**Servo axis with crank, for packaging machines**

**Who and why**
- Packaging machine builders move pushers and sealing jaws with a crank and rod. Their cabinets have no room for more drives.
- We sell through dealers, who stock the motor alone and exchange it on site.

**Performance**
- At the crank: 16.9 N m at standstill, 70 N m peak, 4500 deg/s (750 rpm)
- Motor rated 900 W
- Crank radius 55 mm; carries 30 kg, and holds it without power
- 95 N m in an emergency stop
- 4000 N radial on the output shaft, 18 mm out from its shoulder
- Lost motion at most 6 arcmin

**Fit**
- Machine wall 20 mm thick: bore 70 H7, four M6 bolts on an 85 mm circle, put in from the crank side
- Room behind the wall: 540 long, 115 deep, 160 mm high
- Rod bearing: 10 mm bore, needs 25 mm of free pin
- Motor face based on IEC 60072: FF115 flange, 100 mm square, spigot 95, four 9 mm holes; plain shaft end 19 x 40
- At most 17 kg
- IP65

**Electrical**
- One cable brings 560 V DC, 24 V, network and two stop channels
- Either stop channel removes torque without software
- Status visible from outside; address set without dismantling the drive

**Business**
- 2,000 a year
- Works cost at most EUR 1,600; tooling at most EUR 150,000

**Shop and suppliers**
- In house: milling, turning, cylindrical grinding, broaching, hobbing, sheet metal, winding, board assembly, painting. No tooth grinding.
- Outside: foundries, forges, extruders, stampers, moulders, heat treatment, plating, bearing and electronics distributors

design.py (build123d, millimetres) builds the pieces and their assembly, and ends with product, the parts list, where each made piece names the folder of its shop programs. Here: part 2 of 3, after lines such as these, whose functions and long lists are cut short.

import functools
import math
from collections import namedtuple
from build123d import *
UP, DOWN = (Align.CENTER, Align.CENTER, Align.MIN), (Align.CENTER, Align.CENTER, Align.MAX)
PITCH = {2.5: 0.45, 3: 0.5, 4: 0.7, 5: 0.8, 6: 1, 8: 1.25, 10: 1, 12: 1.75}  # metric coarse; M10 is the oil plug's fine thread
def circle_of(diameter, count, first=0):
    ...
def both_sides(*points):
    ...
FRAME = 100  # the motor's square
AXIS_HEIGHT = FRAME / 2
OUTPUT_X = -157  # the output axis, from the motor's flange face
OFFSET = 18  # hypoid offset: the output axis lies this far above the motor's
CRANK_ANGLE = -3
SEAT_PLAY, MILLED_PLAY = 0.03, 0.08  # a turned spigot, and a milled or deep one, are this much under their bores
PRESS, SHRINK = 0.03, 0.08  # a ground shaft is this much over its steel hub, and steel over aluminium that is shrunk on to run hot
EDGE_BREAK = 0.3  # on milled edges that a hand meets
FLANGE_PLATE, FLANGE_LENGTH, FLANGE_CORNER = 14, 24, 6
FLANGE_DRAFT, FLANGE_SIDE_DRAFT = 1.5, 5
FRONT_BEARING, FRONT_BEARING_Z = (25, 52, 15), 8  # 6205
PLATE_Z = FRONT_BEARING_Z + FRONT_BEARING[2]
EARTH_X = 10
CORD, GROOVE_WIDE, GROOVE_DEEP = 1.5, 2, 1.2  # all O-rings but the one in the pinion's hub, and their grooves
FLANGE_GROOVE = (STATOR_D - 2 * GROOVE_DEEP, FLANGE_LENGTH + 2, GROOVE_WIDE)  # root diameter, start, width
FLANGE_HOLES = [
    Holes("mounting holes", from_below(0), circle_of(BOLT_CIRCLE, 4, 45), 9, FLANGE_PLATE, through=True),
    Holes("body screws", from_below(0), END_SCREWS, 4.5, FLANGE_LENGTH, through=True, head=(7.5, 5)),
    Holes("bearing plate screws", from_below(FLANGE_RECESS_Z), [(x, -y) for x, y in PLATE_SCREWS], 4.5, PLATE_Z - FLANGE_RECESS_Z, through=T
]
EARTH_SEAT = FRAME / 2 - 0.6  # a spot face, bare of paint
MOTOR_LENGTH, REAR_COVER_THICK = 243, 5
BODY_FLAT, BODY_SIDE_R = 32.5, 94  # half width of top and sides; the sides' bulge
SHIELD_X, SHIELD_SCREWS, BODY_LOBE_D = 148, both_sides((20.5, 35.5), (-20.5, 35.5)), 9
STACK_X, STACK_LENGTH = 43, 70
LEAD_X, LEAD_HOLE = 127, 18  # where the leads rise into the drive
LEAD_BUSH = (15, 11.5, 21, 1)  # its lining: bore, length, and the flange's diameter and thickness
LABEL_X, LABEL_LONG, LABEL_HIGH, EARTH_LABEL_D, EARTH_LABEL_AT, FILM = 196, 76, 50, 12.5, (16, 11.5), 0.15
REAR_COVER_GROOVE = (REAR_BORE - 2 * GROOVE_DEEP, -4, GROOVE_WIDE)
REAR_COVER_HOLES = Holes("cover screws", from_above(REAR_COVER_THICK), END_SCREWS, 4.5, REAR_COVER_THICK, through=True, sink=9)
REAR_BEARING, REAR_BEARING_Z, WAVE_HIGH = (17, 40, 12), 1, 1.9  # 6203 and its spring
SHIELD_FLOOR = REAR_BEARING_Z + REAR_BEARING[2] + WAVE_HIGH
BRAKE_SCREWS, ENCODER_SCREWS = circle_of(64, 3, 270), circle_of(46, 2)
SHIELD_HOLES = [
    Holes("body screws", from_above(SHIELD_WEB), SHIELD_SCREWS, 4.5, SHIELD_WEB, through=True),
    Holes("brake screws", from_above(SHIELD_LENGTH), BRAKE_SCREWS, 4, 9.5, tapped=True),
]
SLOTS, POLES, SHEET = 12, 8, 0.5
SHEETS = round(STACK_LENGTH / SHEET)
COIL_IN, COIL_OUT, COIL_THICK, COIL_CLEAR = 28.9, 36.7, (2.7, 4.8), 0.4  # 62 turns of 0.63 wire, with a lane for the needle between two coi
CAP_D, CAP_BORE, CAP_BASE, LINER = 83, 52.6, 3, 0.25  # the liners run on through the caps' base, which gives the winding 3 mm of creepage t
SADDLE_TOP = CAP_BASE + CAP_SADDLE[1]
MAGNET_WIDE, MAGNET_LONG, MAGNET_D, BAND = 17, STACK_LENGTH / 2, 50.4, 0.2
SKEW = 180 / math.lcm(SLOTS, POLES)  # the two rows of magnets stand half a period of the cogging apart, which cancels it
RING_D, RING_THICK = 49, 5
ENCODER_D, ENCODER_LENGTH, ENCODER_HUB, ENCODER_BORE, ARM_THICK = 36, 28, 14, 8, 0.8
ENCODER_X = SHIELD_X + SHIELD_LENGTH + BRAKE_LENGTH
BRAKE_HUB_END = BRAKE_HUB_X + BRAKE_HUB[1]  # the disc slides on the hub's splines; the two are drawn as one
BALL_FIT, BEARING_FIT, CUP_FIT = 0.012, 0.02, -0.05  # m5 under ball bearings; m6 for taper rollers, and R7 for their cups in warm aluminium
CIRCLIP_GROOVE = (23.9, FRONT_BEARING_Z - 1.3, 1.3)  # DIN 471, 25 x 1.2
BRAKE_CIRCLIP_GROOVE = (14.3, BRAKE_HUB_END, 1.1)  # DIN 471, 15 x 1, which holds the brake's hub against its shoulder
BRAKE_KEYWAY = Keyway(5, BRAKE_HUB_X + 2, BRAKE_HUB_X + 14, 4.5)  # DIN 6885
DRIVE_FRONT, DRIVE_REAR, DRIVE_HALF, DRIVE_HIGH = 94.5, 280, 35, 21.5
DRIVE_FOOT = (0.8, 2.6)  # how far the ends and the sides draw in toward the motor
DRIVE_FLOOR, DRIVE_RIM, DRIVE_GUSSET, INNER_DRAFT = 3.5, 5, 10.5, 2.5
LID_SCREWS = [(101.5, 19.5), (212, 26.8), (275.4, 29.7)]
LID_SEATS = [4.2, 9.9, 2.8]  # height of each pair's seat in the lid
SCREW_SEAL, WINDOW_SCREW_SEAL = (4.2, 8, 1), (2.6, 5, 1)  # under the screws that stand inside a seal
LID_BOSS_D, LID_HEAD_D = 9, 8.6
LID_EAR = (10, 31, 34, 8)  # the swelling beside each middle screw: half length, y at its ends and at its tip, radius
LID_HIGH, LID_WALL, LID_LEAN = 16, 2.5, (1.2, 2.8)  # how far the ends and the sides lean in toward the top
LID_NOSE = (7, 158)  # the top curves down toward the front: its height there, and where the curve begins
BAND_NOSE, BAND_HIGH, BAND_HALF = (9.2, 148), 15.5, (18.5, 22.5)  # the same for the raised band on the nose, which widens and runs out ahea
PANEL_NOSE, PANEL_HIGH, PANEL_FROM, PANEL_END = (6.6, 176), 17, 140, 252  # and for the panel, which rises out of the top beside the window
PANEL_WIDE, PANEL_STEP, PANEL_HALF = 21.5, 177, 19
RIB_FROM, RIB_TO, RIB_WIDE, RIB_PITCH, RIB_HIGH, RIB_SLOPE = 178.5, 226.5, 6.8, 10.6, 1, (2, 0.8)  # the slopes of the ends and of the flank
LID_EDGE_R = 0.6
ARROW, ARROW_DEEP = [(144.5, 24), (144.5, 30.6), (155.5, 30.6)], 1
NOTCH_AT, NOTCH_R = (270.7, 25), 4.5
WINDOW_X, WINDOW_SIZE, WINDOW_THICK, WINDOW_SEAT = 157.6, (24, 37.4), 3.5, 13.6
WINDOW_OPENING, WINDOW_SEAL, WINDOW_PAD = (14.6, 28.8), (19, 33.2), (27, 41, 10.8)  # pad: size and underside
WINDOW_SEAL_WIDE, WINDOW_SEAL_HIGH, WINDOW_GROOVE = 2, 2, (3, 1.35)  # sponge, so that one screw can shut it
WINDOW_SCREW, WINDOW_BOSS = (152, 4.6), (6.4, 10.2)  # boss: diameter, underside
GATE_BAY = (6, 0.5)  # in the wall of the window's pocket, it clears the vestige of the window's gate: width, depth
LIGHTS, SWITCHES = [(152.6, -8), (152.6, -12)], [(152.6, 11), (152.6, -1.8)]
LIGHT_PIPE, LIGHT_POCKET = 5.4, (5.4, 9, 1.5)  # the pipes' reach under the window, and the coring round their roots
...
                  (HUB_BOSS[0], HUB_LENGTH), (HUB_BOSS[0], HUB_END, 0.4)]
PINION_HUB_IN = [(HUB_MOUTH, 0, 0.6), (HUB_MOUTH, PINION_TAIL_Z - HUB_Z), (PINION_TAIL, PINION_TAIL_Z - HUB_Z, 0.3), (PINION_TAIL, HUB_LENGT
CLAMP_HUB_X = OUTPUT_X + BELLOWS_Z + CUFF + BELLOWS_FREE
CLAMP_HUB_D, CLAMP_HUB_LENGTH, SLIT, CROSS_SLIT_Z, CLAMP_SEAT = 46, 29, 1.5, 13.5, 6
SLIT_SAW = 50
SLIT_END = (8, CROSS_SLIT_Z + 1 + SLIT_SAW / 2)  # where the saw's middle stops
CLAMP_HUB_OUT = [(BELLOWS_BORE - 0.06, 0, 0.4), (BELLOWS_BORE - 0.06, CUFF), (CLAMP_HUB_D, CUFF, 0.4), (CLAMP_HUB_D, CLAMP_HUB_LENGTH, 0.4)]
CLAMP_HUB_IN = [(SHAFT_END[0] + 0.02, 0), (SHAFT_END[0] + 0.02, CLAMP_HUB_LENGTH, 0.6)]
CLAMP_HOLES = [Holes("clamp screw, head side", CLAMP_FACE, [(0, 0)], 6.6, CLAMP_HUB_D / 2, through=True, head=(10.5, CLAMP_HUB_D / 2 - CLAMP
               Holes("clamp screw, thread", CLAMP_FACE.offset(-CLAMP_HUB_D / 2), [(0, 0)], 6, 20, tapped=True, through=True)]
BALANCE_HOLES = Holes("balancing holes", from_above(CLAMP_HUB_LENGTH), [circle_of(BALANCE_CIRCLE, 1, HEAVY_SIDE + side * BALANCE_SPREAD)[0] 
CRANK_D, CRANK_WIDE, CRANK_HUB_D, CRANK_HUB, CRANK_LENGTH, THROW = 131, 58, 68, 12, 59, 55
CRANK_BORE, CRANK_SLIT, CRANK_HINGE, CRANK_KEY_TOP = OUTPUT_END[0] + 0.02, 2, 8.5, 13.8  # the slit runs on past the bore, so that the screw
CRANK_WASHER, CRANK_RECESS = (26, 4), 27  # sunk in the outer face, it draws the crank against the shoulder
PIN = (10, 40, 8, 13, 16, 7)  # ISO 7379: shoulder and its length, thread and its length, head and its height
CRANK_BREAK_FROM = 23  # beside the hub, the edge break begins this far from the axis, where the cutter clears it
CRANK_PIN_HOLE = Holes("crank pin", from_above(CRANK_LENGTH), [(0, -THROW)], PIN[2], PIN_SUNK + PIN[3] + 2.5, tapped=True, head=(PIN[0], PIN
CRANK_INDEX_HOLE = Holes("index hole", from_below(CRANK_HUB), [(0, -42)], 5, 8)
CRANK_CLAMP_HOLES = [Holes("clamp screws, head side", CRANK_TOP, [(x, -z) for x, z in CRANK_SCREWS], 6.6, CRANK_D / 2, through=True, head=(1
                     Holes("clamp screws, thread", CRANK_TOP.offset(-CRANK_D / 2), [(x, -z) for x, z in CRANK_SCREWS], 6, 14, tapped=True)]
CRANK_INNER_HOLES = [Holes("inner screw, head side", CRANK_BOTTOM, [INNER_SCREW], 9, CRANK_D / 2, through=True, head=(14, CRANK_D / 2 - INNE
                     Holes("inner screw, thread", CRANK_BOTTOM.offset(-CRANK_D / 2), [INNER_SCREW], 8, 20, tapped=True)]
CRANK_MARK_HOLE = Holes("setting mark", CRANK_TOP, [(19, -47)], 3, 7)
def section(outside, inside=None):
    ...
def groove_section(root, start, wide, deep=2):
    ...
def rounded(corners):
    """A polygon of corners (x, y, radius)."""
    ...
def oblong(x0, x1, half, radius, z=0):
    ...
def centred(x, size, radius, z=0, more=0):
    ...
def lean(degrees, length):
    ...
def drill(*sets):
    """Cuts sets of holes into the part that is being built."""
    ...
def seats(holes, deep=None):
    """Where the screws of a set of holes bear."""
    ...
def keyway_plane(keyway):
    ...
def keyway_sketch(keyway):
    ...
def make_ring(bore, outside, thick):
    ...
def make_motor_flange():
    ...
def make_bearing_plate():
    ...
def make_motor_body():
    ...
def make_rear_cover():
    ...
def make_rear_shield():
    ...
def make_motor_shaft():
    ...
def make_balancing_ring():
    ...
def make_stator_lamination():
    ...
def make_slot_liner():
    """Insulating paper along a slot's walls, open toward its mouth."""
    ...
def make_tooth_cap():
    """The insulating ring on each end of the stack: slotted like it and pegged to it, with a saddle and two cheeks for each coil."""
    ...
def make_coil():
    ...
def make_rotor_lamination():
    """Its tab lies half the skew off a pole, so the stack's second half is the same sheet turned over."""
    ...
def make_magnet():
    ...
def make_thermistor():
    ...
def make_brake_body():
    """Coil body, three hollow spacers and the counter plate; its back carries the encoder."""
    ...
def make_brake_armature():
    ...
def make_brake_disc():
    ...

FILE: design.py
def make_encoder_case():
    with BuildPart() as case:
        with BuildSketch():  # the spring torque arm
            SlotOverall(52, 7)
            Circle(ENCODER_D / 2 - 3)
            with Locations(*ENCODER_SCREWS):
                Circle(1.6, mode=Mode.SUBTRACT)
        extrude(amount=ARM_THICK)
        Cylinder(ENCODER_D / 2 - 5, 4, align=UP)
        with Locations((0, 0, 4)):
            Cylinder(ENCODER_D / 2, ENCODER_LENGTH - 4, align=UP)
        chamfer(case.edges().group_by(Axis.Z)[-1], 1)
        with Locations((0, ENCODER_D / 2, ENCODER_LENGTH - 7)):  # its keyed socket
            Box(12, 6, 6)
        Hole(ENCODER_HUB / 2 + 0.3)
    return case.part


def make_encoder_hub():
    with BuildPart() as hub:
        revolve(section([(ENCODER_HUB, 1), (ENCODER_HUB, ENCODER_LENGTH - 2)], [(ENCODER_BORE, 1, 0.5), (ENCODER_BORE, 11.5), (3.3, 11.5), (3.3, 15), (7, 15), (7, ENCODER_LENGTH - 2)]), Axis.Z)
    return hub.part


def make_rating_plate():
    with BuildPart() as plate:
        with Locations((FRAME / 2 - BODY_SIDE_R, 0)):
            Cylinder(BODY_SIDE_R + FILM, LABEL_LONG)
            Cylinder(BODY_SIDE_R, LABEL_LONG, mode=Mode.SUBTRACT)
        with BuildSketch(Plane.YZ):
            RectangleRounded(LABEL_HIGH, LABEL_LONG, 2)
        extrude(amount=FRAME, mode=Mode.INTERSECT)
    return plate.part


def make_earth_label():
    with BuildPart() as label:
        Cylinder(EARTH_LABEL_D / 2, FILM, align=UP)
    return label.part


# ================================================================ drive
def drive_outline(end=0, side=0, z=0):
    return oblong(DRIVE_FRONT + end, DRIVE_REAR - end, DRIVE_HALF - side, 2, z)


def rim_corners(inset, radius):
    """A line inside the rim, which cuts the rear corners to pass inside their screws."""
    front, rear, half = DRIVE_FRONT + inset, DRIVE_REAR - inset, DRIVE_HALF - inset
    cut = DRIVE_GUSSET - (inset - DRIVE_RIM) * (2 - math.sqrt(2))
    return [(x, y, radius) for x, y in [(front, -half), (rear - cut, -half), (rear, cut - half), (rear, half - cut), (rear - cut, half), (front, half)]]


def rim_line(inset, radius, z=0):
    return Pos(0, 0, z) * rounded(rim_corners(inset, radius))


def lid_gasket_outline(wide):
    return rim_line(DRIVE_RIM / 2 - wide / 2, 3 + wide / 2) - rim_line(DRIVE_RIM / 2 + wide / 2, 3 - wide / 2)


def base_gasket_outline(wide):
    front, rear, half = BASE_GASKET
    return oblong(front - wide / 2, rear + wide / 2, half + wide / 2, 5 + wide / 2) - oblong(front + wide / 2, rear - wide / 2, half - wide / 2, 5 - wide / 2)


def window_seal_outline(wide):
    return centred(WINDOW_X, WINDOW_SEAL, 2.5, more=wide / 2) - centred(WINDOW_X, WINDOW_SEAL, 2.5, more=-wide / 2)


def boss(diameter, high):
    """A drafted boss with that diameter at its top."""
    with BuildPart() as part:
        Cone(diameter / 2 + lean(INNER_DRAFT, high), diameter / 2, high, align=UP)
    return part.part


def screw_lugs(diameter, top, root):
    """The bosses of the lid's front and middle screws, each tied to its wall; they have that diameter at z = top."""
    def lug(z):
        with BuildSketch(Plane.XY.offset(z)) as sketch:
            with Locations((LID_BOSS_D / 2, 0)):
                SlotCenterToCenter(LID_BOSS_D, diameter + 2 * lean(INNER_DRAFT, abs(z - top)))
        return sketch.sketch

    with BuildPart() as lugs:
        with BuildPart(mode=Mode.PRIVATE) as one:
            loft([lug(top), lug(root)])
        with Locations(*[Pos(at) * Rot(0, 0, 180) for at in both_sides(LID_SCREWS[0])], *[Pos(x, y) * Rot(0, 0, math.copysign(90, y)) for x, y in both_sides(LID_SCREWS[1])]):
            add(one.part)
    return lugs.part


def drive_outside(stock=0):
    with BuildPart() as outside:
        loft([drive_outline(*(foot * (1 - z / DRIVE_HIGH) for foot in DRIVE_FOOT), z) for z in (-stock, DRIVE_HIGH + stock)])
    return outside.part


def drive_room(stock=0):
    """All that the die's core takes out of the housing."""
    with BuildPart() as room:
        loft([rim_line(DRIVE_RIM + lean(INNER_DRAFT, DRIVE_HIGH - z), 3, z) for z in (DRIVE_FLOOR, DRIVE_HIGH + stock)])
        fillet(room.edges().group_by(Axis.Z)[0], 1.5)
        add(screw_lugs(LID_BOSS_D - 1, DRIVE_HIGH + 1, 0), mode=Mode.SUBTRACT)
        with Locations(*STANDOFFS):
            add(boss(BOARD_BOSS_D, POWER_BOARD_Z + stock), mode=Mode.SUBTRACT)
        for x, y in SOCKET_SCREWS[:2]:
            loft([Pos(0, y) * oblong(x - half, DRIVE_REAR, half, half - 0.5, z) for z in (0, SOCKET_RIB[1]) for half in [SOCKET_RIB[0] / 2 + lean(INNER_DRAFT, SOCKET_RIB[1] - z)]], mode=Mode.SUBTRACT)
        loft([centred(MODULE_X, MODULE_SIZE, 1, z, 1 + lean(10, PAD_Z - z)) for z in (DRIVE_FLOOR - 1, PAD_Z + stock)], mode=Mode.SUBTRACT)
        loft([centred(SOCKET_X, SOCKET_OPENING, 2, z, lean(5, z)) for z in (-stock, DRIVE_FLOOR + 1)])
        with Locations((LEAD_X, 0, -stock)):
            Cone(LEAD_HOLE / 2 - lean(5, stock), LEAD_HOLE / 2 + lean(5, DRIVE_FLOOR + 1), DRIVE_FLOOR + 1 + stock, align=UP)
    return room.part


def make_drive_housing():
    with BuildPart() as housing:
        add(drive_outside())
        add(drive_room(), mode=Mode.SUBTRACT)
        extrude(Pos(0, 0, DRIVE_HIGH) * lid_gasket_outline(GASKET_GROOVE[0]), GASKET_GROOVE[1], dir=(0, 0, -1), mode=Mode.SUBTRACT)
        extrude(base_gasket_outline(GASKET_GROOVE[0]), GASKET_GROOVE[1], dir=(0, 0, 1), mode=Mode.SUBTRACT)
        drill(*DRIVE_TOP_HOLES, SOCKET_HOLES)
    return housing.part


def lid_crown(nose, high, lower=0):
    """All that lies under a top which is level behind and curves down toward the front."""
    with BuildPart() as crown:
        with BuildSketch(Plane.XZ):
            with BuildLine():
                TangentArc((nose[1], high - lower), (DRIVE_FRONT - 2, nose[0] - 0.5 - lower), tangent=(-1, 0))
                Polyline((DRIVE_FRONT - 2, nose[0] - 0.5 - lower), (DRIVE_FRONT - 2, -3), (DRIVE_REAR + 2, -3), (DRIVE_REAR + 2, high - lower), (nose[1], high - lower))
            make_face()
        extrude(amount=DRIVE_HALF + 2, both=True)
    return crown.part


def lid_plan(side, z):
    """A figure on the lid from the corners (x, y, radius) of one of its sides."""
    return Pos(0, 0, z) * rounded([(x, -y, radius) for x, y, radius in side] + side[::-1])


def lid_band(z):
    more = lean(10, BAND_HIGH - z)
    return lid_plan([(DRIVE_FRONT - 1, BAND_HALF[0] + more, 0), (BAND_NOSE[1], BAND_HALF[1] + more, 0)], z)


def lid_panel(z):
    """Its flanks slope at 35 degrees, and its end at 55."""
    more = lean(35, LID_HIGH - z)
    return lid_plan([(PANEL_FROM, PANEL_WIDE + more, 0), (PANEL_STEP + 0.4 * more, PANEL_WIDE + more, 0), (PANEL_STEP + 3 + 0.4 * more, PANEL_HALF + more, 0), (PANEL_END + lean(55, LID_HIGH - z), PANEL_HALF + more, 0)], z)


def lid_ears(z):
    x, (half, ends, tip, radius), more = LID_SCREWS[1][0], LID_EAR, lean(INNER_DRAFT, LID_HIGH - z)
    return lid_plan([(x - half, ends + more, 0), (x, tip + more, radius), (x + half, ends + more, 0)], z)


def lid_outside(stock=0):
    top = PANEL_HIGH
    with BuildPart() as lid:
        loft([drive_outline(*(way * z / LID_HIGH for way in LID_LEAN), z) for z in (-stock, top + 1)])
        loft([lid_ears(z) for z in (0, top + 1)])
        with BuildPart(mode=Mode.PRIVATE) as band:
            add(lid.part)
            loft([lid_band(z) for z in (4, top)], mode=Mode.INTERSECT)
            add(lid_crown(BAND_NOSE, BAND_HIGH), mode=Mode.INTERSECT)
        with BuildPart(mode=Mode.PRIVATE) as panel:
            loft([lid_panel(z) for z in (LID_HIGH - 2, top + 1)])
            add(lid_crown(PANEL_NOSE, top), mode=Mode.INTERSECT)
        add(lid_crown(LID_NOSE, LID_HIGH), mode=Mode.INTERSECT)
        fillet([e for face in lid.faces() if face.normal_at().Z > 0.9 for e in face.edges() if abs(e.center().X - LID_NOSE[1]) > 0.1], LID_EDGE_R)
        add([band.part, panel.part])
        for k in (-1, 0, 1):
            loft([Pos(0, k * RIB_PITCH) * oblong(RIB_FROM + up * RIB_SLOPE[0], RIB_TO - up * RIB_SLOPE[0], RIB_WIDE / 2 - up * RIB_SLOPE[1], 0, top + up * RIB_HIGH) for up in (0, 1)])
        for side in (1, -1):
            arrow = Pos(0, 0, LID_HIGH - ARROW_DEEP - 0.3) * rounded([(x, side * y, 0) for x, y in ARROW[::-side]])
            extrude(arrow, 2, dir=(0, 0, 1), taper=-10, mode=Mode.SUBTRACT)
            loft([Pos(0, side * (NOTCH_AT[1] + 10)) * oblong(NOTCH_AT[0] - s, DRIVE_REAR + 10, 10 + s, NOTCH_R, LID_SEATS[2] + s / lean(2, 1)) for s in (0, 0.5)], mode=Mode.SUBTRACT)
        for at, seat in zip(LID_SCREWS[:2], LID_SEATS):
            with Locations(*[(x, y, seat) for x, y in both_sides(at)]):
                Cone(LID_HEAD_D / 2, LID_HEAD_D / 2 + lean(4, 9), 9, align=UP, mode=Mode.SUBTRACT)
        for y, size, radius in ((0, WINDOW_SIZE, 1.5), (-GATE_BAY[1], (GATE_BAY[0], WINDOW_SIZE[1]), 0.8)):
            loft([Pos(0, y) * centred(WINDOW_X, size, radius, z, 0.2 + lean(6, z - WINDOW_SEAT)) for z in (WINDOW_SEAT, top + 1)], mode=Mode.SUBTRACT)
    return lid.part


def lid_room(stock=0):
    """All that the die's core takes out of the lid."""
    with BuildPart() as opening:
        loft([centred(WINDOW_X, WINDOW_OPENING, 1.2, z, lean(5, WINDOW_SEAT - z)) for z in (WINDOW_PAD[2] - 1, WINDOW_SEAT)])
    with BuildPart() as room:
        loft([rim_line(DRIVE_RIM + lean(INNER_DRAFT, z), 3, z) for z in (-stock, LID_HIGH)])
        add(lid_crown(LID_NOSE, LID_HIGH, LID_WALL), mode=Mode.INTERSECT)
        add(screw_lugs(LID_HEAD_D + 3.2, -1, LID_HIGH), mode=Mode.SUBTRACT)
        loft([centred(WINDOW_X, WINDOW_PAD, 3, z, lean(20, z - WINDOW_PAD[2])) for z in (WINDOW_PAD[2], LID_HIGH)], mode=Mode.SUBTRACT)
        add(opening.part)
        with Locations(Pos(*WINDOW_SCREW, WINDOW_SEAT) * Rot(180, 0, 0)):
            add(boss(WINDOW_BOSS[0], WINDOW_SEAT - WINDOW_BOSS[1]), mode=Mode.SUBTRACT)
    return room.part


def make_lid():
    with BuildPart() as lid:
        add(lid_outside())
        add(lid_room(), mode=Mode.SUBTRACT)
        extrude(Pos(0, 0, WINDOW_SEAT) * window_seal_outline(WINDOW_GROOVE[0]), WINDOW_GROOVE[1], dir=(0, 0, -1), mode=Mode.SUBTRACT)
        drill(*LID_HOLES, WINDOW_HOLE)
    return lid.part


def make_gasket(outline, wide=GASKET_WIDE, high=GASKET_HIGH):
    with BuildPart() as gasket:
        extrude(outline(wide), high, dir=(0, 0, 1))
    return gasket.part


def make_lid_gasket():
    return make_gasket(lid_gasket_outline)


def make_base_gasket():
    return make_gasket(base_gasket_outline)


def make_window_seal():
    return make_gasket(window_seal_outline, WINDOW_SEAL_WIDE, WINDOW_SEAL_HIGH)


def light_pocket():
    x, y = (sum(values) / 2 for values in zip(*LIGHTS))
    with BuildPart() as pocket:
        loft([Pos(0, y) * centred(x, LIGHT_POCKET, 2, z, -lean(5, z)) for z in (0, LIGHT_POCKET[2])])
    return pocket.part


def make_window():
    with BuildPart() as window:
        loft([centred(WINDOW_X, WINDOW_SIZE, 1.5, z, -lean(3, z)) for z in (0, WINDOW_THICK)])
        chamfer(window.edges().group_by(Axis.Z)[-1], 0.4)
        add(light_pocket(), mode=Mode.SUBTRACT)
        with Locations(*[(*at, LIGHT_POCKET[2]) for at in LIGHTS]):  # light pipes
            Cone(1.2, 1.5, LIGHT_PIPE + LIGHT_POCKET[2], align=DOWN)
        with Locations(WINDOW_SCREW):
            Hole(1.4)
    return window.part


def board_corners(rear):
    """A board's outline, notched for the lid's middle bosses and for the key of the rear motor screws."""
    start, end, floor = BOARD_NOTCH
    side = [(BOARD_FRONT, BOARD_HALF), (start, BOARD_HALF), (start, floor), (end, floor), (end, BOARD_HALF), (rear, BOARD_HALF)]
    return [(x, -y, 1.5) for x, y in side] + [(x, y, 1.5) for x, y in side[::-1]]


def make_power_board():
    with BuildPart() as board:
        extrude(rounded(board_corners(POWER_BOARD_REAR)), BOARD_THICK)
        with Locations(*STANDOFFS):
            Hole(1.6)
        with Locations(*MODULE_SCREWS):
            Hole(3.5)
    return board.part


def make_control_board():
    with BuildPart() as board:
        extrude(rounded(board_corners(CONTROL_BOARD_REAR)), BOARD_THICK)
        with Locations(*STANDOFFS):
            Hole(1.6)
    return board.part


def make_thermal_pad():
    with BuildPart() as pad:
        extrude(centred(0, MODULE_SIZE, 0.5, more=1), PAD_THICK)
        with Locations(*[(0, y) for _, y in MODULE_SCREWS]):  # open slots for the screws
            Hole(1.8)
        with Locations(*[(0, math.copysign(abs(y) + 3, y)) for _, y in MODULE_SCREWS]):
            Box(3.6, 6, 2, mode=Mode.SUBTRACT)
    return pad.part


def make_power_module():
    reach = POWER_BOARD_Z - PAD_Z - PAD_THICK
    with BuildPart() as module:
        Box(*MODULE_SIZE, align=UP)
        with Locations(*[(0, y) for _, y in MODULE_SCREWS]):
            Hole(1.65)
        for way, pins, wide in ((-1, MODULE_POWER_PINS, 1), (1, MODULE_SIGNAL_PINS, 0.5)):
            with Locations(*[(way * MODULE_ROWS / 2, y, 2) for y in pins]):
                Box(0.5, wide, reach - 2, align=UP)
            with Locations(*[(way * (MODULE_ROWS / 2 - 1.75), y, 2) for y in pins]):
                Box(4, wide, 0.5, align=UP)
    return module.part


def make_socket_gasket():
    with BuildPart() as gasket:
        extrude(centred(0, SOCKET_FLANGE, 3) - centred(0, SOCKET_OPENING, 2), SOCKET_GASKET[0], dir=(0, 0, -1))
        with Locations(*[(x - SOCKET_X, y) for x, y in SOCKET_SCREWS]):
            Hole(1.7)
    return gasket.part


def make_hybrid_socket():
    """Flange, shroud and locking lever, with three power and eight signal contacts."""
    with BuildPart() as socket:
        extrude(centred(0, SOCKET_FLANGE, 3), SOCKET_FLANGE[2], dir=(0, 0, -1))
        extrude(centred(0, SOCKET_SHROUD, 4), SOCKET_SHROUD[2], dir=(0, 0, -1))
        extrude(centred(0, SOCKET_SHROUD, 4, -SOCKET_SHROUD[2], -1.8), 14, dir=(0, 0, 1), mode=Mode.SUBTRACT)
        extrude(centred(0, SOCKET_OPENING, 2, more=-0.2), SOCKET_STUB)
        for points, diameter in ((SOCKET_POWER_PINS, 2.5), ([(x, y) for x in (2, 5) for y in (-7.5, -2.5, 2.5, 7.5)], 1)):
            with Locations(*[(x, y, 14 - SOCKET_SHROUD[2]) for x, y in points]):
                Cylinder(diameter / 2, 10, align=DOWN)
        with Locations((SOCKET_SHROUD[0] / 2 + 3, 0, -6)):
            Box(8, 24, 3)
        with Locations(*[(x - SOCKET_X, y) for x, y in SOCKET_SCREWS]):
            Hole(1.7)
    return socket.part

def make_earth_lug():
    with BuildPart() as lug:
        with BuildSketch():
            Circle(3)
            Rectangle(LUG_LENGTH, 2, align=(Align.MIN, Align.CENTER))
            Circle(1.6, mode=Mode.SUBTRACT)
        extrude(amount=LUG_THICK)
        with BuildSketch(Plane.YZ.offset(LUG_LENGTH)):
            with Locations((0, LUG_BARREL / 2 + 0.1)):
                Circle(LUG_BARREL / 2)
        extrude(amount=-5)
    return lug.part


# ================================================================ gearbox
def adapter_corners():
    far, near = FRAME / 2, FRAME / 2 - ADAPTER_CORNER
    return [(x, y, 0) for x, y in [(far, near), (near, far), (-near, far), (-far, near), (-far, -near), (-near, -far), (near, -far), (far, -near)]]


def make_adapter():
    with BuildPart() as adapter:
        extrude(rounded(adapter_corners()), ADAPTER_THICK, dir=(0, 0, -1))
        chamfer(adapter.faces().filter_by(Axis.Z).edges(), 0.3)
        revolve(section(ADAPTER_SPIGOT), Axis.Z)
        revolve(section(ADAPTER_IN + [(FRAME, 0), (FRAME, 1)]), Axis.Z, mode=Mode.SUBTRACT)
        drill(*ADAPTER_HOLES, ACCESS_HOLE)
    return adapter.part


def make_input_housing():
    with BuildPart() as housing:
        revolve(section(INPUT_OUT, INPUT_IN), Axis.Z)
        revolve(groove_section(*INPUT_GROOVE), Axis.Z, mode=Mode.SUBTRACT)
        drill(*INPUT_HOLES)
    return housing.part


BARREL_PLANE = Plane((0, 0, 0), x_dir=(-1, 0, 0), z_dir=(0, 0, -1))  # radius away from the neck, y along the barrel
NECK_PLANE = Plane((0, 0, -OFFSET), x_dir=(0, 0, 1), z_dir=(0, 1, 0))  # radius up, y along the neck
NECK_AXIS = Axis((0, 0, -OFFSET), (1, 0, 0))


def turned_body(rows, plane, axis, smooth=False):
    with BuildPart() as body:
        with BuildSketch(plane):
            with BuildLine():
                (Spline if smooth else Polyline)(*rows)
                Polyline(rows[-1], (0, rows[-1][1]), (0, rows[0][1]), rows[0])
            make_face()
        revolve(axis=axis)
    return body.part


def gear_housing_outside(stock=0):
    """Barrel, neck, flange and oil boss as they leave the die, with stock on the faces that are machined."""
    half, back = MOUNT_SQUARE / 2 + stock, MOUNT_Y + MOUNT_THICK
    with BuildPart() as housing:
        add(turned_body(BARREL, BARREL_PLANE, Axis.Y, smooth=True))
        add(turned_body(NECK, NECK_PLANE, NECK_AXIS, smooth=True))
        fillet([e for e in housing.edges() if e.geom_type == GeomType.BSPLINE and e.bounding_box().size.Y > 5 and e.bounding_box().size.Z > 5], NECK_BLEND)
        split(bisect_by=COVER_FACE.offset(COVER_STOCK), keep=Keep.BOTTOM)
        split(bisect_by=NECK_FACE.offset(stock), keep=Keep.BOTTOM)
        add(turned_body([(BARREL_BAND[0] / 2, BARREL_BAND[1]), (BARREL_BAND[0] / 2, MOUNT_Y + 1)], BARREL_PLANE, Axis.Y))
        with BuildPart() as flange:
            with BuildSketch(MOUNT_FACE.offset(stock)):
                RectangleRounded(2 * half, 2 * half, MOUNT_CORNER)
            extrude(amount=-2 * MOUNT_THICK)
            with BuildSketch(Plane.YZ):  # the stock on its back has draft from the parting
                Polygon((back + stock, 0), (back + stock / 2, 45), (MOUNT_Y - 9, 45), (MOUNT_Y - 9, -45), (back + stock / 2, -45), align=None)
            extrude(amount=45, both=True, mode=Mode.INTERSECT)
        with Locations(OIL_FACE.offset(stock)):
            Cone(OIL_BOSS[0] / 2 + 2, OIL_BOSS[0] / 2 - stock / 4, 8 + stock, align=DOWN)
    return housing.part


def gear_housing_room():
    with BuildPart() as room:
        add(turned_body(BARREL_ROOM, BARREL_PLANE, Axis.Y))
        add(turned_body(NECK_ROOM, NECK_PLANE, NECK_AXIS))
    return room.part


# Machined seats of the gear housing: face, diameter, depth
HOUSING_SEATS = [(COVER_FACE, COVER_SEAT, COVER_Y - COVER_SEAT_Y), (MOUNT_FACE, OUTPUT_CUP_SEAT, 20), (NECK_FACE, NOSE_D, NOSE_LENGTH + 1)]


def make_gear_housing():
    with BuildPart() as housing:
        add(gear_housing_outside())
        add(gear_housing_room(), mode=Mode.SUBTRACT)
        with Locations(COVER_FACE):
            Cylinder(COVER_SPOT / 2, 2 * COVER_STOCK, align=UP, mode=Mode.SUBTRACT)
        for face, diameter, deep in HOUSING_SEATS:
            with Locations(face):
                Cylinder(diameter / 2, deep, align=DOWN, mode=Mode.SUBTRACT)
                Cone(diameter / 2 - 0.2, diameter / 2 + 0.6, 0.8, align=DOWN, mode=Mode.SUBTRACT)
        drill(HOUSING_COVER_HOLES, *HOUSING_MOUNT_HOLES, HOUSING_NOSE_HOLES, OIL_HOLE)
    return housing.part


def make_gear_cover():
    with BuildPart() as cover:
        revolve(section(COVER_OUT, COVER_IN), Axis.Z)
        revolve(groove_section(*COVER_GROOVE), Axis.Z, mode=Mode.SUBTRACT)
        drill(COVER_HOLES)
    return cover.part


def make_output_collar():
    with BuildPart() as collar:
        revolve(section(COLLAR_OUT, COLLAR_IN), Axis.Z)
        revolve(groove_section(*COLLAR_GROOVE), Axis.Z, mode=Mode.SUBTRACT)
        drill(COLLAR_HOLES)
    return collar.part


def make_output_shaft():
    with BuildPart() as shaft:
        revolve(section(OUTPUT_SHAFT), Axis.Z)
        fillet(shaft.edges().filter_by_position(Axis.Z, OUTPUT_INNER, OUTPUT_INNER).sort_by(SortBy.LENGTH)[0], OUTPUT_FILLET)
        for keyway in (WHEEL_KEYWAY, CRANK_KEYWAY):
            extrude(keyway_sketch(keyway), 6, mode=Mode.SUBTRACT)
        drill(OUTPUT_HOLE)
    return shaft.part


def pinion_tip(z):
    """The radius over the pinion's teeth."""
    return PINION_TOE_D / 2 + lean(PINION_CONE, z - PINION_TOE)


def groove_corners(z):
    """A tooth gap in the section through the pinion's axis, as (radius, z, rounding), with the middle of its floor at z."""
    floor, high = pinion_tip(z) - TOOTH_DEEP, TOOTH_DEEP + 1
    return [(floor, z - GROOVE_ROOT / 2, ROOT_R), (floor, z + GROOVE_ROOT / 2, ROOT_R), (floor + high, z + GROOVE_ROOT / 2 + lean(DRIVE_FLANK, high), 0),
            (floor + TOOTH_DEEP, z - GROOVE_ROOT / 2 - lean(COAST_FLANK, TOOTH_DEEP), 0)]


def groove_at(z):
    return Plane.XZ.rotated((0, 0, -360 * z / LEAD)) * rounded(groove_corners(z))


PINION = [(PINION_TOE_D, PINION_TOE), (2 * pinion_tip(PINION_HEEL), PINION_HEEL), (26, PINION_HEEL + 2), (26, PINION_SHOULDER),
          (PINION_BEARING.bore + BEARING_FIT, PINION_SHOULDER), (PINION_BEARING.bore + BEARING_FIT, PINION_RELIEF[1]), (PINION_BEARING.bore, PINION_RELIEF[1] + PINION_RELIEF[2]),
          (PINION_BEARING.bore, HUB_GROOVE[1], 0.25), HUB_GROOVE[:2], (HUB_GROOVE[0], PINION_TAIL_Z, 0.3), (PINION_TAIL + PRESS, PINION_TAIL_Z), (PINION_TAIL + PRESS, PINION_END, 0.6)]
GROOVE_FROM, GROOVE_TO = PINION_TOE - 2.5, PINION_SHOULDER + 0.5


def make_pinion():
    with BuildPart() as gap:
        loft([groove_at(GROOVE_FROM + (GROOVE_TO - GROOVE_FROM) * k / 14) for k in range(15)])
    with BuildPart() as pinion:
        revolve(section(PINION), Axis.Z)
        revolve(groove_section(*PINION_RELIEF), Axis.Z, mode=Mode.SUBTRACT)
        extrude(keyway_sketch(PINION_KEYWAY), 6, mode=Mode.SUBTRACT)
        drill(PINION_HOLE)
        for k in range(PINION_TEETH):
            add(Rot(0, 0, 360 * k / PINION_TEETH) * gap.part, mode=Mode.SUBTRACT)
    return pinion.part


def wheel_reach(radius):
    """How far the pinion's tips reach toward the wheel's back, at that radius of the wheel."""
    return max(math.sqrt(max(pinion_tip(math.sqrt(radius**2 - v**2)) ** 2 - (v - OFFSET) ** 2, 0)) for v in (OFFSET - 0.1 * k for k in range(50)))


def wheel_ease(radius, level):
    """How far a flank stands back from the true mate: toward toe and heel, and over its top third."""
    along = (4 * radius - WHEEL_D - WHEEL_TOOTH_BORE) / (WHEEL_D - WHEEL_TOOTH_BORE)
    return CROWNING * (along**2 + max(0, 3 * level - 2) ** 2)


def wheel_flank(radius, depth, side):
    """The angle on the wheel up to which one pinion tooth sweeps at that radius and depth; side 1 is its coast flank, -1 its drive flank."""
    slope, swept = lean(PINION_CONE, 1), []
    flank = lean(COAST_FLANK, 1) if side > 0 else -lean(DRIVE_FLANK, 1)
    for k in range(1200):
        angle = -1.2 + k / 1200
        z, across = radius * math.cos(angle), radius * math.sin(angle) + OFFSET
        height = math.hypot(across, depth) - pinion_tip(z)
        if height <= 0.03:
            # from the flank to the middle of the floor of the gap that it bounds, and on to the tooth's own first gap
            gap = z + (side * GROOVE_ROOT / 2 + flank * (height + TOOTH_DEEP)) / (1 + flank * slope) - (LEAD / PINION_TEETH if side > 0 else 0)
            turn = math.atan2(across, depth) + 2 * math.pi * gap / LEAD
            swept.append(angle - turn / RATIO)
    return (max(swept) + BACKLASH / 2 / radius) if side > 0 else (min(swept) - BACKLASH / 2 / radius)


GAP_LEVELS = (0, 0.05, 0.17, 0.4, 0.7, 1.12)  # above the pinion's reach, in working depths


@functools.cache
def wheel_gap_sections():
    """Planar sections across one tooth gap of the wheel, each as coast flank, drive flank and round root."""
    middle = wheel_flank(30, wheel_reach(30) - 1, 1)
    sections = []
    for k in range(7):
        along = WHEEL_TOOTH_BORE / 2 - 1 + 2 * k
        flanks = {1: [], -1: []}
        for side in flanks:
            for level in GAP_LEVELS:
                radius = along
                for _ in range(3):
                    depth = wheel_reach(radius) - level * WORKING_DEPTH
                    angle = wheel_flank(radius, depth - 0.02, side) + side * wheel_ease(radius, level) / radius
                    radius = along / math.cos(angle - middle)
                flanks[side].append(Vector(radius * math.cos(angle), radius * math.sin(angle), -depth))
        root = (flanks[1][0] + flanks[-1][0]) / 2 - Vector(0, 0, ROOT_CLEAR)
        steps = [math.sqrt(level + 0.05) for level in GAP_LEVELS]
        sections.append([*(Edge.make_spline(flank, parameters=steps) for flank in flanks.values()), Edge.make_three_point_arc(flanks[-1][0], root, flanks[1][0])])
    return sections


WHEEL_OUT = [(38, WHEEL_BACK), (38, WHEEL_BACK + 1), (43, WHEEL_BACK + 1, 0.3), (43, -22), (WHEEL_D, -22, 0.5), (WHEEL_D, WORKING_DEPTH - wheel_reach(WHEEL_D / 2)),
             (WHEEL_TOOTH_BORE, WORKING_DEPTH - wheel_reach(WHEEL_TOOTH_BORE / 2))]
WHEEL_IN = [(WHEEL_SEAT, WHEEL_BACK, 0.3), (WHEEL_SEAT, WHEEL_FRONT, 0.6), (WHEEL_TOOTH_BORE, WHEEL_FRONT)]
WHEEL_KEY_TOP = 16.8


def make_wheel():
    gap = Solid.make_loft([Wire([coast, Edge.make_line(coast @ 1, drive @ 1), drive, root]) for coast, drive, root in wheel_gap_sections()])
    with BuildPart() as wheel:
        revolve(section(WHEEL_OUT, WHEEL_IN), Axis.Z)
        Box(WHEEL_KEYWAY.wide, WHEEL_KEY_TOP, -2 * WHEEL_BACK, align=(Align.CENTER, Align.MIN, Align.CENTER), mode=Mode.SUBTRACT)
        with PolarLocations(0, WHEEL_TEETH):
            add(gap, mode=Mode.SUBTRACT)
    return wheel.part


def make_pinion_hub():
    with BuildPart() as hub:
        revolve(section(PINION_HUB_OUT, PINION_HUB_IN), Axis.Z)
        drill(JACKING_HOLE)
        Box(PINION_KEYWAY.wide, PINION_KEY_TOP, HUB_END, align=(Align.CENTER, Align.MIN, Align.MIN), mode=Mode.SUBTRACT)
    return hub.part


def make_bellows():
    length, pitch = 2 * (CUFF - CUFF_BEAD) + BELLOWS_FREE, BELLOWS_FREE / FOLDS
    with BuildPart() as bellows:
        with BuildSketch(Plane.XZ):
            for wall, mode in ((BELLOWS_WALL, Mode.ADD), (0, Mode.SUBTRACT)):
                with Locations((0, CUFF_BEAD)):
                    Rectangle(BELLOWS_BORE / 2 + wall, length, align=(Align.MIN, Align.MIN), mode=mode)
                with Locations(*[(BELLOWS_D / 2 - 6, CUFF + pitch * (k + 0.5)) for k in range(FOLDS)]):
                    SlotOverall(12 - 2 * (BELLOWS_WALL - wall), pitch / 2 + 2 * wall - BELLOWS_WALL, mode=mode)
        revolve(axis=Axis.Z)
    return bellows.part


def make_clamp_hub():
    with BuildPart() as hub:
        revolve(section(CLAMP_HUB_OUT, CLAMP_HUB_IN), Axis.Z)
        with Locations((0, 0, CROSS_SLIT_Z)):
            Box(2 * CLAMP_HUB_D, CLAMP_HUB_D, SLIT, align=(Align.CENTER, Align.MIN, Align.MIN), mode=Mode.SUBTRACT)
        with BuildSketch(Plane.YZ):  # the saw's run-out eases the far wall
            with Locations((SLIT_END[0] + SLIT_SAW / 2, SLIT_END[1])):
                SlotCenterToCenter(SLIT_SAW, SLIT_SAW)
        extrude(amount=SLIT / 2, both=True, mode=Mode.SUBTRACT)
        drill(*CLAMP_HOLES, BALANCE_HOLES)
    return hub.part


def crank_outline(diameter):
    with BuildSketch() as outline:
        Circle(diameter / 2)
        Rectangle(CRANK_WIDE, diameter, mode=Mode.INTERSECT)
    return outline.sketch


def make_crank():
    with BuildPart() as crank:
        extrude(Pos(0, 0, CRANK_HUB) * crank_outline(CRANK_D), CRANK_LENGTH - CRANK_HUB)
        chamfer(crank.edges(), EDGE_BREAK)
        with Locations((0, 0, CRANK_HUB)):
            Box(CRANK_WIDE, 2 * CRANK_BREAK_FROM, EDGE_BREAK, align=UP)
        extrude(crank_outline(CRANK_HUB_D), CRANK_HUB)
        chamfer(crank.edges().group_by(Axis.Z)[0], EDGE_BREAK)
        Hole(CRANK_BORE / 2)
        Cone(CRANK_BORE / 2 + 0.5, CRANK_BORE / 2 - 0.5, 1, align=UP, mode=Mode.SUBTRACT)
        with Locations((0, 0, CRANK_LENGTH)):
            Cylinder(CRANK_RECESS / 2, CRANK_WASHER[1], align=DOWN, mode=Mode.SUBTRACT)
            Cone(CRANK_RECESS / 2 - EDGE_BREAK, CRANK_RECESS / 2 + EDGE_BREAK, 2 * EDGE_BREAK, align=DOWN, mode=Mode.SUBTRACT)
        Box(CRANK_KEYWAY.wide, CRANK_KEY_TOP, CRANK_LENGTH, align=(Align.CENTER, Align.MIN, Align.MIN), mode=Mode.SUBTRACT)
        with Locations((CRANK_WIDE / 2 - CRANK_HINGE, 0)):
            Box(CRANK_WIDE, CRANK_SLIT, CRANK_LENGTH, align=(Align.MAX, Align.CENTER, Align.MIN), mode=Mode.SUBTRACT)
        for mouth, length in ((Plane.XY.shift_origin((-CRANK_WIDE / 2, 0, 0)), CRANK_LENGTH), (Plane.YZ.shift_origin((0, 0, CRANK_LENGTH)), -CRANK_WIDE / 2)):
            with BuildSketch(mouth):  # the slit's lips are broken, on the side and on the outer face
                RegularPolygon(CRANK_SLIT / 2 + EDGE_BREAK, 4)
            extrude(amount=length, mode=Mode.SUBTRACT)
        drill(CRANK_PIN_HOLE, CRANK_INDEX_HOLE, *CRANK_CLAMP_HOLES, *CRANK_INNER_HOLES, CRANK_MARK_HOLE)
    return crank.part


# ================================================================ standard parts
CAP_HEADS = {3: (5.5, 2.5), 4: (7, 3), 5: (8.5, 4), 6: (10, 5), 8: (13, 6)}  # head diameter, key
PAN_HEADS = {2.5: (5, 2.1), 3: (5.6, 2.4)}  # diameter, height
SUNK_HEADS = {4: (8.96, 2.5), 8: (17.92, 5)}  # diameter, key


def hexagon(flats, z=0):
    with BuildSketch(Plane.XY.offset(z)) as sketch:
        RegularPolygon(flats / 2, 6, major_radius=False)
    return sketch.sketch


def shank(d, length, top=0):
    return [(d, -length, min(0.12 * d, 0.6)), (d, top)]


@functools.cache
def make_cap_screw(d, length):
    head, key = CAP_HEADS[d]
    with BuildPart() as screw:
        revolve(section(shank(d, length) + [(head, 0), (head, d, 0.1 * d)]), Axis.Z)
        extrude(hexagon(key, d), -0.55 * d, mode=Mode.SUBTRACT)
    return screw.part


@functools.cache
def make_pan_screw(d, length):
    head, high = PAN_HEADS[d]
    with BuildPart() as screw:
        revolve(section(shank(d, length) + [(head, 0), (head, high)]), Axis.Z)
        fillet(screw.edges().group_by(Axis.Z)[-1], 0.5 * high)
        with Locations((0, 0, high)):
            Box(0.5 * head, 0.6, high, mode=Mode.SUBTRACT)
            Box(0.6, 0.5 * head, high, mode=Mode.SUBTRACT)
    return screw.part


def make_countersunk_screw(d, length):
    head, key = SUNK_HEADS[d]
    with BuildPart() as screw:
        revolve(section(shank(d, length, (d - head) / 2) + [(head, 0)]), Axis.Z)
        extrude(hexagon(key), -0.45 * d, mode=Mode.SUBTRACT)
    return screw.part


def make_crank_washer():
    diameter, thick = CRANK_WASHER
    with BuildPart() as washer:
        revolve(section([(diameter, -thick), (diameter, 0, 0.5)], [(SUNK_HEADS[8][0] - 2 * thick, -thick), (SUNK_HEADS[8][0], 0)]), Axis.Z)
    return washer.part


def make_toothed_washer(bore, outside, thick):
    """As it lies, pressed flat."""
    with BuildPart() as washer:
        add(make_ring(bore, outside, thick))
        with PolarLocations(outside / 2, 10):
            Box((outside - bore) / 2, 0.3, 3 * thick, mode=Mode.SUBTRACT)
    return washer.part


def hexagon_head(flats, high):
    with BuildPart() as head:
        extrude(hexagon(flats), high)
        revolve(section([(1.16 * flats, 0, 0.07 * flats), (1.16 * flats, high, 0.07 * flats)]), Axis.Z, mode=Mode.INTERSECT)
    return head.part


def make_hexagon_screw():
    with BuildPart() as screw:
        add(hexagon_head(8, 3.5))
        revolve(section(shank(5, 16)), Axis.Z)
    return screw.part


def make_nut(high):
    with BuildPart() as nut:
        add(hexagon_head(7, high))
        Hole(2)
    return nut.part


def make_earth_stud():
    with BuildPart() as stud:
        revolve(section([(4, -20, 0.4), (4, 0, 0.4)]), Axis.Z)
    return stud.part


def make_spring_washer():
    with BuildPart() as washer:
        add(make_ring(4.1, 7.6, 0.9))
        with Locations(Location((3.8, 0, 0.45), (30, 0, 0))):
            Box(3.8, 0.3, 3.6, mode=Mode.SUBTRACT)
    return washer.part


def make_standoff():
    d, flats, stud = 3, 5.5, 6
    with BuildPart() as standoff:
        Cylinder(0.59 * flats, STANDOFF, align=UP)
        chamfer(standoff.edges().filter_by(GeomType.CIRCLE), 0.08 * flats)
        with BuildSketch():
            RegularPolygon(flats / 2, 6, major_radius=False, rotation=30)
        extrude(amount=STANDOFF, mode=Mode.INTERSECT)
        with Locations((0, 0, STANDOFF)):
            Cylinder(d / 2, stud, align=DOWN, mode=Mode.SUBTRACT)
        Cylinder(d / 2 - 0.65 * PITCH[d], 1.5 * PITCH[d], align=DOWN)  # undercut
        with Locations((0, 0, -1.5 * PITCH[d])):
            Cylinder(d / 2, stud - 1.5 * PITCH[d], align=DOWN)
        chamfer(standoff.edges().group_by(Axis.Z)[0], 0.6 * PITCH[d])
    return standoff.part


def make_crank_pin():
    d, length, thread, long, head, high = PIN
    with BuildPart() as pin:
        revolve(section(shank(thread, long, -2.8) + [(6.25, -2.8), (6.25, 0), (d - SEAT_PLAY, 0, 0.3), (d - SEAT_PLAY, length), (head, length), (head, length + high, 0.6)]), Axis.Z)
        extrude(hexagon(5, length + high), -4.2, mode=Mode.SUBTRACT)
    return pin.part


def make_oil_plug():
    with BuildPart() as plug:
        revolve(section(shank(10, 8, -1.5) + [(8.4, -1.5), (8.4, 0), (14, 0), (14, 3, 0.5)]), Axis.Z)
        extrude(hexagon(5, 3), -5, mode=Mode.SUBTRACT)
    return plug.part


def make_access_plug():
    ribs = [point for z in (-6, -4, -2) for point in ((PLUG_D - 0.4, z - 1), (PLUG_D + 0.5, z), (PLUG_D - 0.4, z + 0.4))]
    with BuildPart() as plug:
        revolve(section(ribs + [(PLUG_D - 0.4, 0), (11, 0), (11, 1, 0.4), (0, 1)], [(4.6, -7), (4.6, -0.5), (0, -0.5)]), Axis.Z)
    return plug.part


def make_lead_bush():
    bore, length, flange, thick = LEAD_BUSH
    with BuildPart() as bush:
        revolve(section([(LEAD_HOLE + 0.4, -length, 0.6), (LEAD_HOLE + 0.4, 0), (flange, 0), (flange, thick)], [(bore, -length, 0.4), (bore, thick, 0.6)]), Axis.Z)
    return bush.part


def make_locknut():
    """A slotted nut, set from behind with a socket; a spring ring in its crown grips the thread."""
    outside, wide = LOCKNUT
    with BuildPart() as nut:
        revolve(section([(26, 0), (outside, 1.5), (outside, wide)], [(PINION_BEARING.bore, 0), (PINION_BEARING.bore, wide)]), Axis.Z)
        with PolarLocations(outside / 2, 4):
            Box(4, 4, 2 * wide, mode=Mode.SUBTRACT)
    return nut.part


def make_key(keyway):
    with BuildPart() as key:
        with BuildSketch():
            SlotOverall(keyway.end - keyway.start, keyway.wide)
        extrude(amount=keyway.wide)
        chamfer(key.faces().filter_by(Axis.Z).edges(), 0.3)
    return key.part


def make_circlip(groove, thick, back, lug, hole, gap):
    inner = groove[0] / 2
    with BuildPart() as clip:
        with BuildSketch():
            with Locations((0, 0.2 * back)):
                Circle(inner + 0.8 * back)
            with Locations((0, -0.6 * inner)):
                Rectangle(gap + 4 * hole, inner, align=(Align.CENTER, Align.MAX))
            Circle(inner + lug, mode=Mode.INTERSECT)
            Circle(inner, mode=Mode.SUBTRACT)
            Rectangle(gap, 2 * inner, align=(Align.CENTER, Align.MAX), mode=Mode.SUBTRACT)
            with Locations(*[(side * (gap / 2 + hole), -inner - 0.9 * hole) for side in (-1, 1)]):
                Circle(hole / 2, mode=Mode.SUBTRACT)
        extrude(amount=thick)
    return clip.part


def make_wave_spring():
    wave = (WAVE_HIGH - 0.5) / 2

    def rim(diameter):
        return Edge.make_spline([(x, y, wave + wave * math.cos(3 * math.atan2(y, x))) for x, y in circle_of(diameter, 36)], periodic=True)

    with BuildPart() as spring:
        extrude(Face.make_surface_from_curves(rim(33.2), rim(39.6)), 0.5, dir=(0, 0, 1))
    return spring.part


def make_o_ring(groove, cord=CORD):
    """As it lies, stretched over the groove's root."""
    with BuildPart() as ring:
        Torus(groove[0] / 2 + cord / 2, cord / 2)
    return ring.part


def make_ball_ring(bearing, outer):
    """The inner ring of a ball bearing with its raceway, or the outer with its shields and the room that its balls sweep."""
    bore, outside, wide = bearing
    between, ball = bore + 0.32 * (outside - bore), 0.29 * (outside - bore)
    with BuildPart() as ring:
        if outer:
            revolve(section([(outside, 0, 0.6), (outside, wide, 0.6)], [(outside - 7, 0), (outside - 7, 0.4), (between + 0.1, 0.4), (between + 0.1, wide - 0.4), (outside - 7, wide - 0.4), (outside - 7, wide)]), Axis.Z)
        else:
            revolve(section([(between, 0), (between, wide)], [(bore, 0, 0.6), (bore, wide, 0.6)]), Axis.Z)
        with Locations((0, 0, wide / 2)):
            Torus((bore + outside) / 4, ball / 2 - (0.04 if outer else 0), mode=Mode.ADD if outer else Mode.SUBTRACT)
    return ring.part


def make_taper_cup(b):
    with BuildPart() as ring:
        revolve(section([(b.od, 0, b.corner), (b.od, b.outer)], [(0.08 + 2 * lean(b.angle, z - b.apex), z) for z in (0, b.outer)]), Axis.Z)
    return ring.part


def make_taper_cone(b):
    """The inner ring with its rollers and cage."""
    half, long = b.angle - b.lean, 0.68 * b.inner
    low, high = b.wide - 0.87 * b.inner, b.wide - 0.19 * b.inner
    small, large = (2 * lean(b.lean - half, z - b.apex) + 0.1 for z in (low, high))
    cage, flare = (b.bore + b.od) / 4 + 0.2 * b.roller, lean(b.lean, 0.41 * b.inner)
    with BuildPart() as ring:
        with Locations((0, 0, (low + high) / 2)):
            Cone(cage - flare, cage + flare, 0.82 * b.inner)
            Cone(cage - flare - 0.12 * b.roller, cage + flare - 0.12 * b.roller, 0.82 * b.inner, mode=Mode.SUBTRACT)
        with Locations(*[Rot(0, 0, 360 * k / b.count) * Pos(0, 0, b.apex) * Rot(0, b.lean, 0) * Pos(0, 0, b.middle) for k in range(b.count)]):
            Cone(lean(half, b.middle - long / 2), lean(half, b.middle + long / 2), long)
        ribs = [(small + 0.24 * b.roller, b.wide - b.inner), (small + 0.24 * b.roller, low), (small, low), (large, high), (large + 0.7 * b.roller, high), (large + 0.7 * b.roller, b.wide)]
        revolve(section(ribs, [(b.bore, b.wide - b.inner), (b.bore, b.wide, b.corner)]), Axis.Z)
    return ring.part


def make_shaft_seal(size):
    """A lip seal with its garter spring; the air side lies on z = 0."""
    r, room, wide = size[0] / 2, (size[1] - size[0]) / 2, size[2]
    case = [(0.93, 0), (1, 0.1), (1, 0.9), (0.93, 1), (0.76, 1), (0.72, 0.95), (0.72, 0.28)]
    lip = [(0.3, 0.28), (0.25, 0.42), (0.3, 0.56), (0.3, 0.76), (0.36, 0.8), (0.36, 0.88), (0.3, 0.95), (0.23, 0.95), (0, 0.72), (0.205, 0.28), (0.22, 0)]
    with BuildPart() as seal:
        with BuildSketch(Plane.XZ):
            Polygon(*[(r + a * room, b * wide) for a, b in case], *[(r + a * wide, b * wide) for a, b in lip], align=None)
            with Locations((r + 0.34 * wide, 0.66 * wide)):
                Circle(0.07 * wide)
        revolve(axis=Axis.Z)
    return seal.part


# ================================================================ assembly
FLIP = Rot(180, 0, 0)
DRIVE = Pos(0, 0, FRAME)
LID = DRIVE * Pos(0, 0, DRIVE_HIGH)
GEARBOX = Pos(OUTPUT_X, 0, AXIS_HEIGHT + OFFSET)
COVER = GEARBOX * Location(COVER_FACE)


def on_motor(x):
    """A place on the motor's axis: z toward the rear, y up."""
    return Location(Plane.YZ) * Pos(0, AXIS_HEIGHT, x)


def on_pinion(z):
    return on_motor(OUTPUT_X + z)


def on_output(z, turn=0):
    """A place on the output axis: z toward the crank, y up."""
    return GEARBOX * Location(Plane.XZ) * Pos(0, 0, z) * Rot(0, 0, turn)


def in_groove(groove):
    return Pos(0, 0, groove[1] + groove[2] / 2)


def teeth(count):
    return [Rot(0, 0, 90 + 360 * k / count) for k in range(count)]


# The crank's keyway sets the wheel, and the wheel's teeth set the pinion.
PINION_TURN = Rot(0, 0, RATIO * CRANK_ANGLE)
CRANK = on_output(OUTPUT_SHOULDER, CRANK_ANGLE)
EARTH = Pos(EARTH_X, 0, AXIS_HEIGHT + EARTH_SEAT)
LUG = DRIVE * seats(DRIVE_TOP_HOLES[4])[0] * Pos(0, 0, LUG_WASHER[2]) * Rot(0, 0, LUG_TURN)
CLAMP_HUB = on_motor(CLAMP_HUB_X) * Rot(0, 0, 90)
REAR_COVER_X = MOTOR_LENGTH - REAR_COVER_THICK

if __name__ == "__main__":
    stator_lamination, rotor_lamination, tooth_cap, coil, magnet = make_stator_lamination(), make_rotor_lamination(), make_tooth_cap(), make_coil(), make_magnet()
    slot_liner, screw_seal, bond_washer = make_slot_liner(), make_ring(*SCREW_SEAL), make_toothed_washer(*BOND_WASHER)
    balancing_ring, standoff, earth_washer = make_balancing_ring(), make_standoff(), make_ring(4.3, 9, 0.8)
    pinion_cup, pinion_cone, output_cup, output_cone = make_taper_cup(PINION_BEARING), make_taper_cone(PINION_BEARING), make_taper_cup(OUTPUT_BEARING), make_taper_cone(OUTPUT_BEARING)
    output_shim, cover_screw, rear_cover_screw = make_ring(37, 46.9, SHIM), make_hexagon_screw(), make_countersunk_screw(4, 16)
    pinion_bearings = [on_pinion(PINION_FRONT_BACK) * FLIP, on_pinion(PINION_FRONT_BACK + BEARING_GAP)]
    output_bearings = [on_output(PILOT_Z - SHIM) * FLIP, on_output(WHEEL_BACK - OUTPUT_BEARING.wide)]
    brake, turned_over = on_motor(ENCODER_X) * FLIP, Rot(0, 180, 0)
    magnet_rows = [(STACK_X, SKEW / 2), (STACK_X + MAGNET_LONG, -SKEW / 2)]

    assembly = Compound(children=[
        on_motor(FLANGE_LENGTH) * make_motor_body(),  # Motor body-1
        on_motor(0) * make_motor_flange(),  # Motor flange-1
        on_motor(REAR_COVER_X) * make_rear_cover(),  # Rear cover-1
        on_motor(SHIELD_X) * make_rear_shield(),  # Rear shield-1
        on_motor(PLATE_Z) * make_bearing_plate(),  # Bearing plate-1
        *[on_motor(STACK_X + k * SHEET) * stator_lamination for k in range(SHEETS)],  # Stator lamination
        *[on_motor(STACK_X - CAP_BASE) * turn * slot_liner for turn in teeth(SLOTS)],  # Slot liner
        on_motor(STACK_X) * turned_over * tooth_cap,  # Tooth cap-1
        on_motor(STACK_X + STACK_LENGTH) * tooth_cap,  # Tooth cap-2
        *[on_motor(STACK_X) * turn * coil for turn in teeth(SLOTS)],  # Coil
        on_motor(STACK_X + STACK_LENGTH + SADDLE_TOP + sum(COIL_THICK) / 2) * teeth(SLOTS)[2] * Pos((COIL_IN + COIL_OUT) / 2, 0) * Rot(0, -math.degrees(math.atan2(COIL_THICK[1] - COIL_THICK[0], COIL_OUT - COIL_IN)), 0) * make_thermistor(),  # Thermistor-1
        on_motor(0) * make_motor_shaft(),  # Motor shaft-1
        *[on_motor(STACK_X + k * SHEET) * Rot(0, 0, SKEW / 2) * rotor_lamination for k in range(SHEETS // 2)],  # Rotor lamination
        *[on_motor(STACK_X + (k + 1) * SHEET) * turned_over * Rot(0, 0, SKEW / 2) * rotor_lamination for k in range(SHEETS // 2, SHEETS)],  # Rotor lamination
        *[on_motor(x) * Rot(0, 0, skew) * turn * magnet for x, skew in magnet_rows for turn in teeth(POLES)],  # Magnet
        on_motor(STACK_X) * make_ring(MAGNET_D, MAGNET_D + 2 * BAND, STACK_LENGTH),  # Rotor band-1
        *[on_motor(x) * balancing_ring for x in (STACK_X - RING_THICK, STACK_X + STACK_LENGTH)],  # Balancing ring
        on_motor(FRONT_BEARING_Z) * make_ball_ring(FRONT_BEARING, True),  # Front bearing outer ring-1
        on_motor(FRONT_BEARING_Z) * make_ball_ring(FRONT_BEARING, False),  # Front bearing inner ring-1
        on_motor(FRONT_BEARING_Z - 1.2) * make_circlip(CIRCLIP_GROOVE, thick=1.2, back=3, lug=4.4, hole=2, gap=4.2),  # Circlip-1
        on_motor(SHIELD_X + REAR_BEARING_Z) * make_ball_ring(REAR_BEARING, True),  # Rear bearing outer ring-1
        on_motor(SHIELD_X + REAR_BEARING_Z) * make_ball_ring(REAR_BEARING, False),  # Rear bearing inner ring-1
        on_motor(SHIELD_X + SHIELD_FLOOR - WAVE_HIGH) * make_wave_spring(),  # Wave spring-1
        brake * make_brake_body(),  # Brake body-1
        brake * make_brake_armature(),  # Brake armature-1
        brake * make_brake_disc(),  # Brake disc-1
        on_motor(0) * Location(keyway_plane(BRAKE_KEYWAY)) * make_key(BRAKE_KEYWAY),  # Brake key-1
        on_motor(BRAKE_HUB_END) * make_circlip(BRAKE_CIRCLIP_GROOVE, thick=1, back=2.2, lug=3.6, hole=1.7, gap=2.8),  # Brake circlip-1
        *[on_motor(ENCODER_X) * Pos(at) * make_cap_screw(4, 40) for at in BRAKE_SCREWS],  # Screw M4x40
        on_motor(ENCODER_X) * make_encoder_case(),  # Encoder case-1
        on_motor(ENCODER_X) * make_encoder_hub(),  # Encoder hub-1
        on_motor(ENCODER_X + 15) * make_cap_screw(3, 10),  # Screw M3x10-1
        *[on_motor(ENCODER_X + ARM_THICK) * Pos(at) * make_pan_screw(3, 6) for at in ENCODER_SCREWS],  # Pan screw M3x6
        *[on_motor(0) * seat * make_cap_screw(4, 30) for seat in seats(FLANGE_HOLES[1])],  # Screw M4x30
        *[on_motor(0) * seat * screw_seal for seat in seats(FLANGE_HOLES[2])],  # Screw seal
        *[on_motor(0) * seat * Pos(0, 0, SCREW_SEAL[2]) * make_cap_screw(4, 25) for seat in seats(FLANGE_HOLES[2])],  # Screw M4x25
        *[on_motor(SHIELD_X) * seat * make_cap_screw(4, 16) for seat in seats(SHIELD_HOLES[0])],  # Screw M4x16
        *[on_motor(REAR_COVER_X) * seat * rear_cover_screw for seat in seats(REAR_COVER_HOLES)],  # Countersunk screw
        on_motor(0) * in_groove(FLANGE_GROOVE) * make_o_ring(FLANGE_GROOVE),  # Flange O-ring-1
        on_motor(REAR_COVER_X) * in_groove(REAR_COVER_GROOVE) * make_o_ring(REAR_COVER_GROOVE),  # Rear O-ring-1
        EARTH * Pos(0, 0, 12) * make_earth_stud(),  # Earth stud-1
        *[EARTH * Pos(0, 0, z) * earth_washer for z in (0, 2.8)],  # Earth washer
        EARTH * Pos(0, 0, 0.8) * make_nut(2),  # Thin nut-1
        EARTH * Pos(0, 0, 3.6) * make_spring_washer(),  # Spring washer-1
        EARTH * Pos(0, 0, 4.5) * make_nut(3.2),  # Earth nut-1
        on_motor(LABEL_X) * make_rating_plate(),  # Rating plate-1
        DRIVE * Pos(*EARTH_LABEL_AT, -lean(FLANGE_DRAFT, EARTH_LABEL_AT[0])) * Rot(0, FLANGE_DRAFT, 0) * make_earth_label(),  # Earth label-1

        DRIVE * make_drive_housing(),  # Drive housing-1
        DRIVE * Pos(0, 0, GASKET_GROOVE[1] - GASKET_HIGH) * make_base_gasket(),  # Base gasket-1
        *[DRIVE * seat * bond_washer for seat in seats(DRIVE_TOP_HOLES[3])],  # Toothed washer M4
        *[DRIVE * seat * Pos(0, 0, BOND_WASHER[2]) * make_cap_screw(4, 10) for seat in seats(DRIVE_TOP_HOLES[3])],  # Screw M4x10
        DRIVE * Pos(LEAD_X, 0, DRIVE_FLOOR) * make_lead_bush(),  # Lead bush-1
        DRIVE * Pos(SOCKET_X, 0) * make_socket_gasket(),  # Socket gasket-1
        DRIVE * Pos(SOCKET_X, 0, -SOCKET_GASKET[1]) * make_hybrid_socket(),  # Hybrid socket-1
        *[DRIVE * seat * make_cap_screw(3, 8) for seat in seats(SOCKET_HOLES, -SOCKET_FLANGE[2] - SOCKET_GASKET[1])],  # Screw M3x8
        DRIVE * Pos(MODULE_X, 0, PAD_Z) * make_thermal_pad(),  # Thermal pad-1
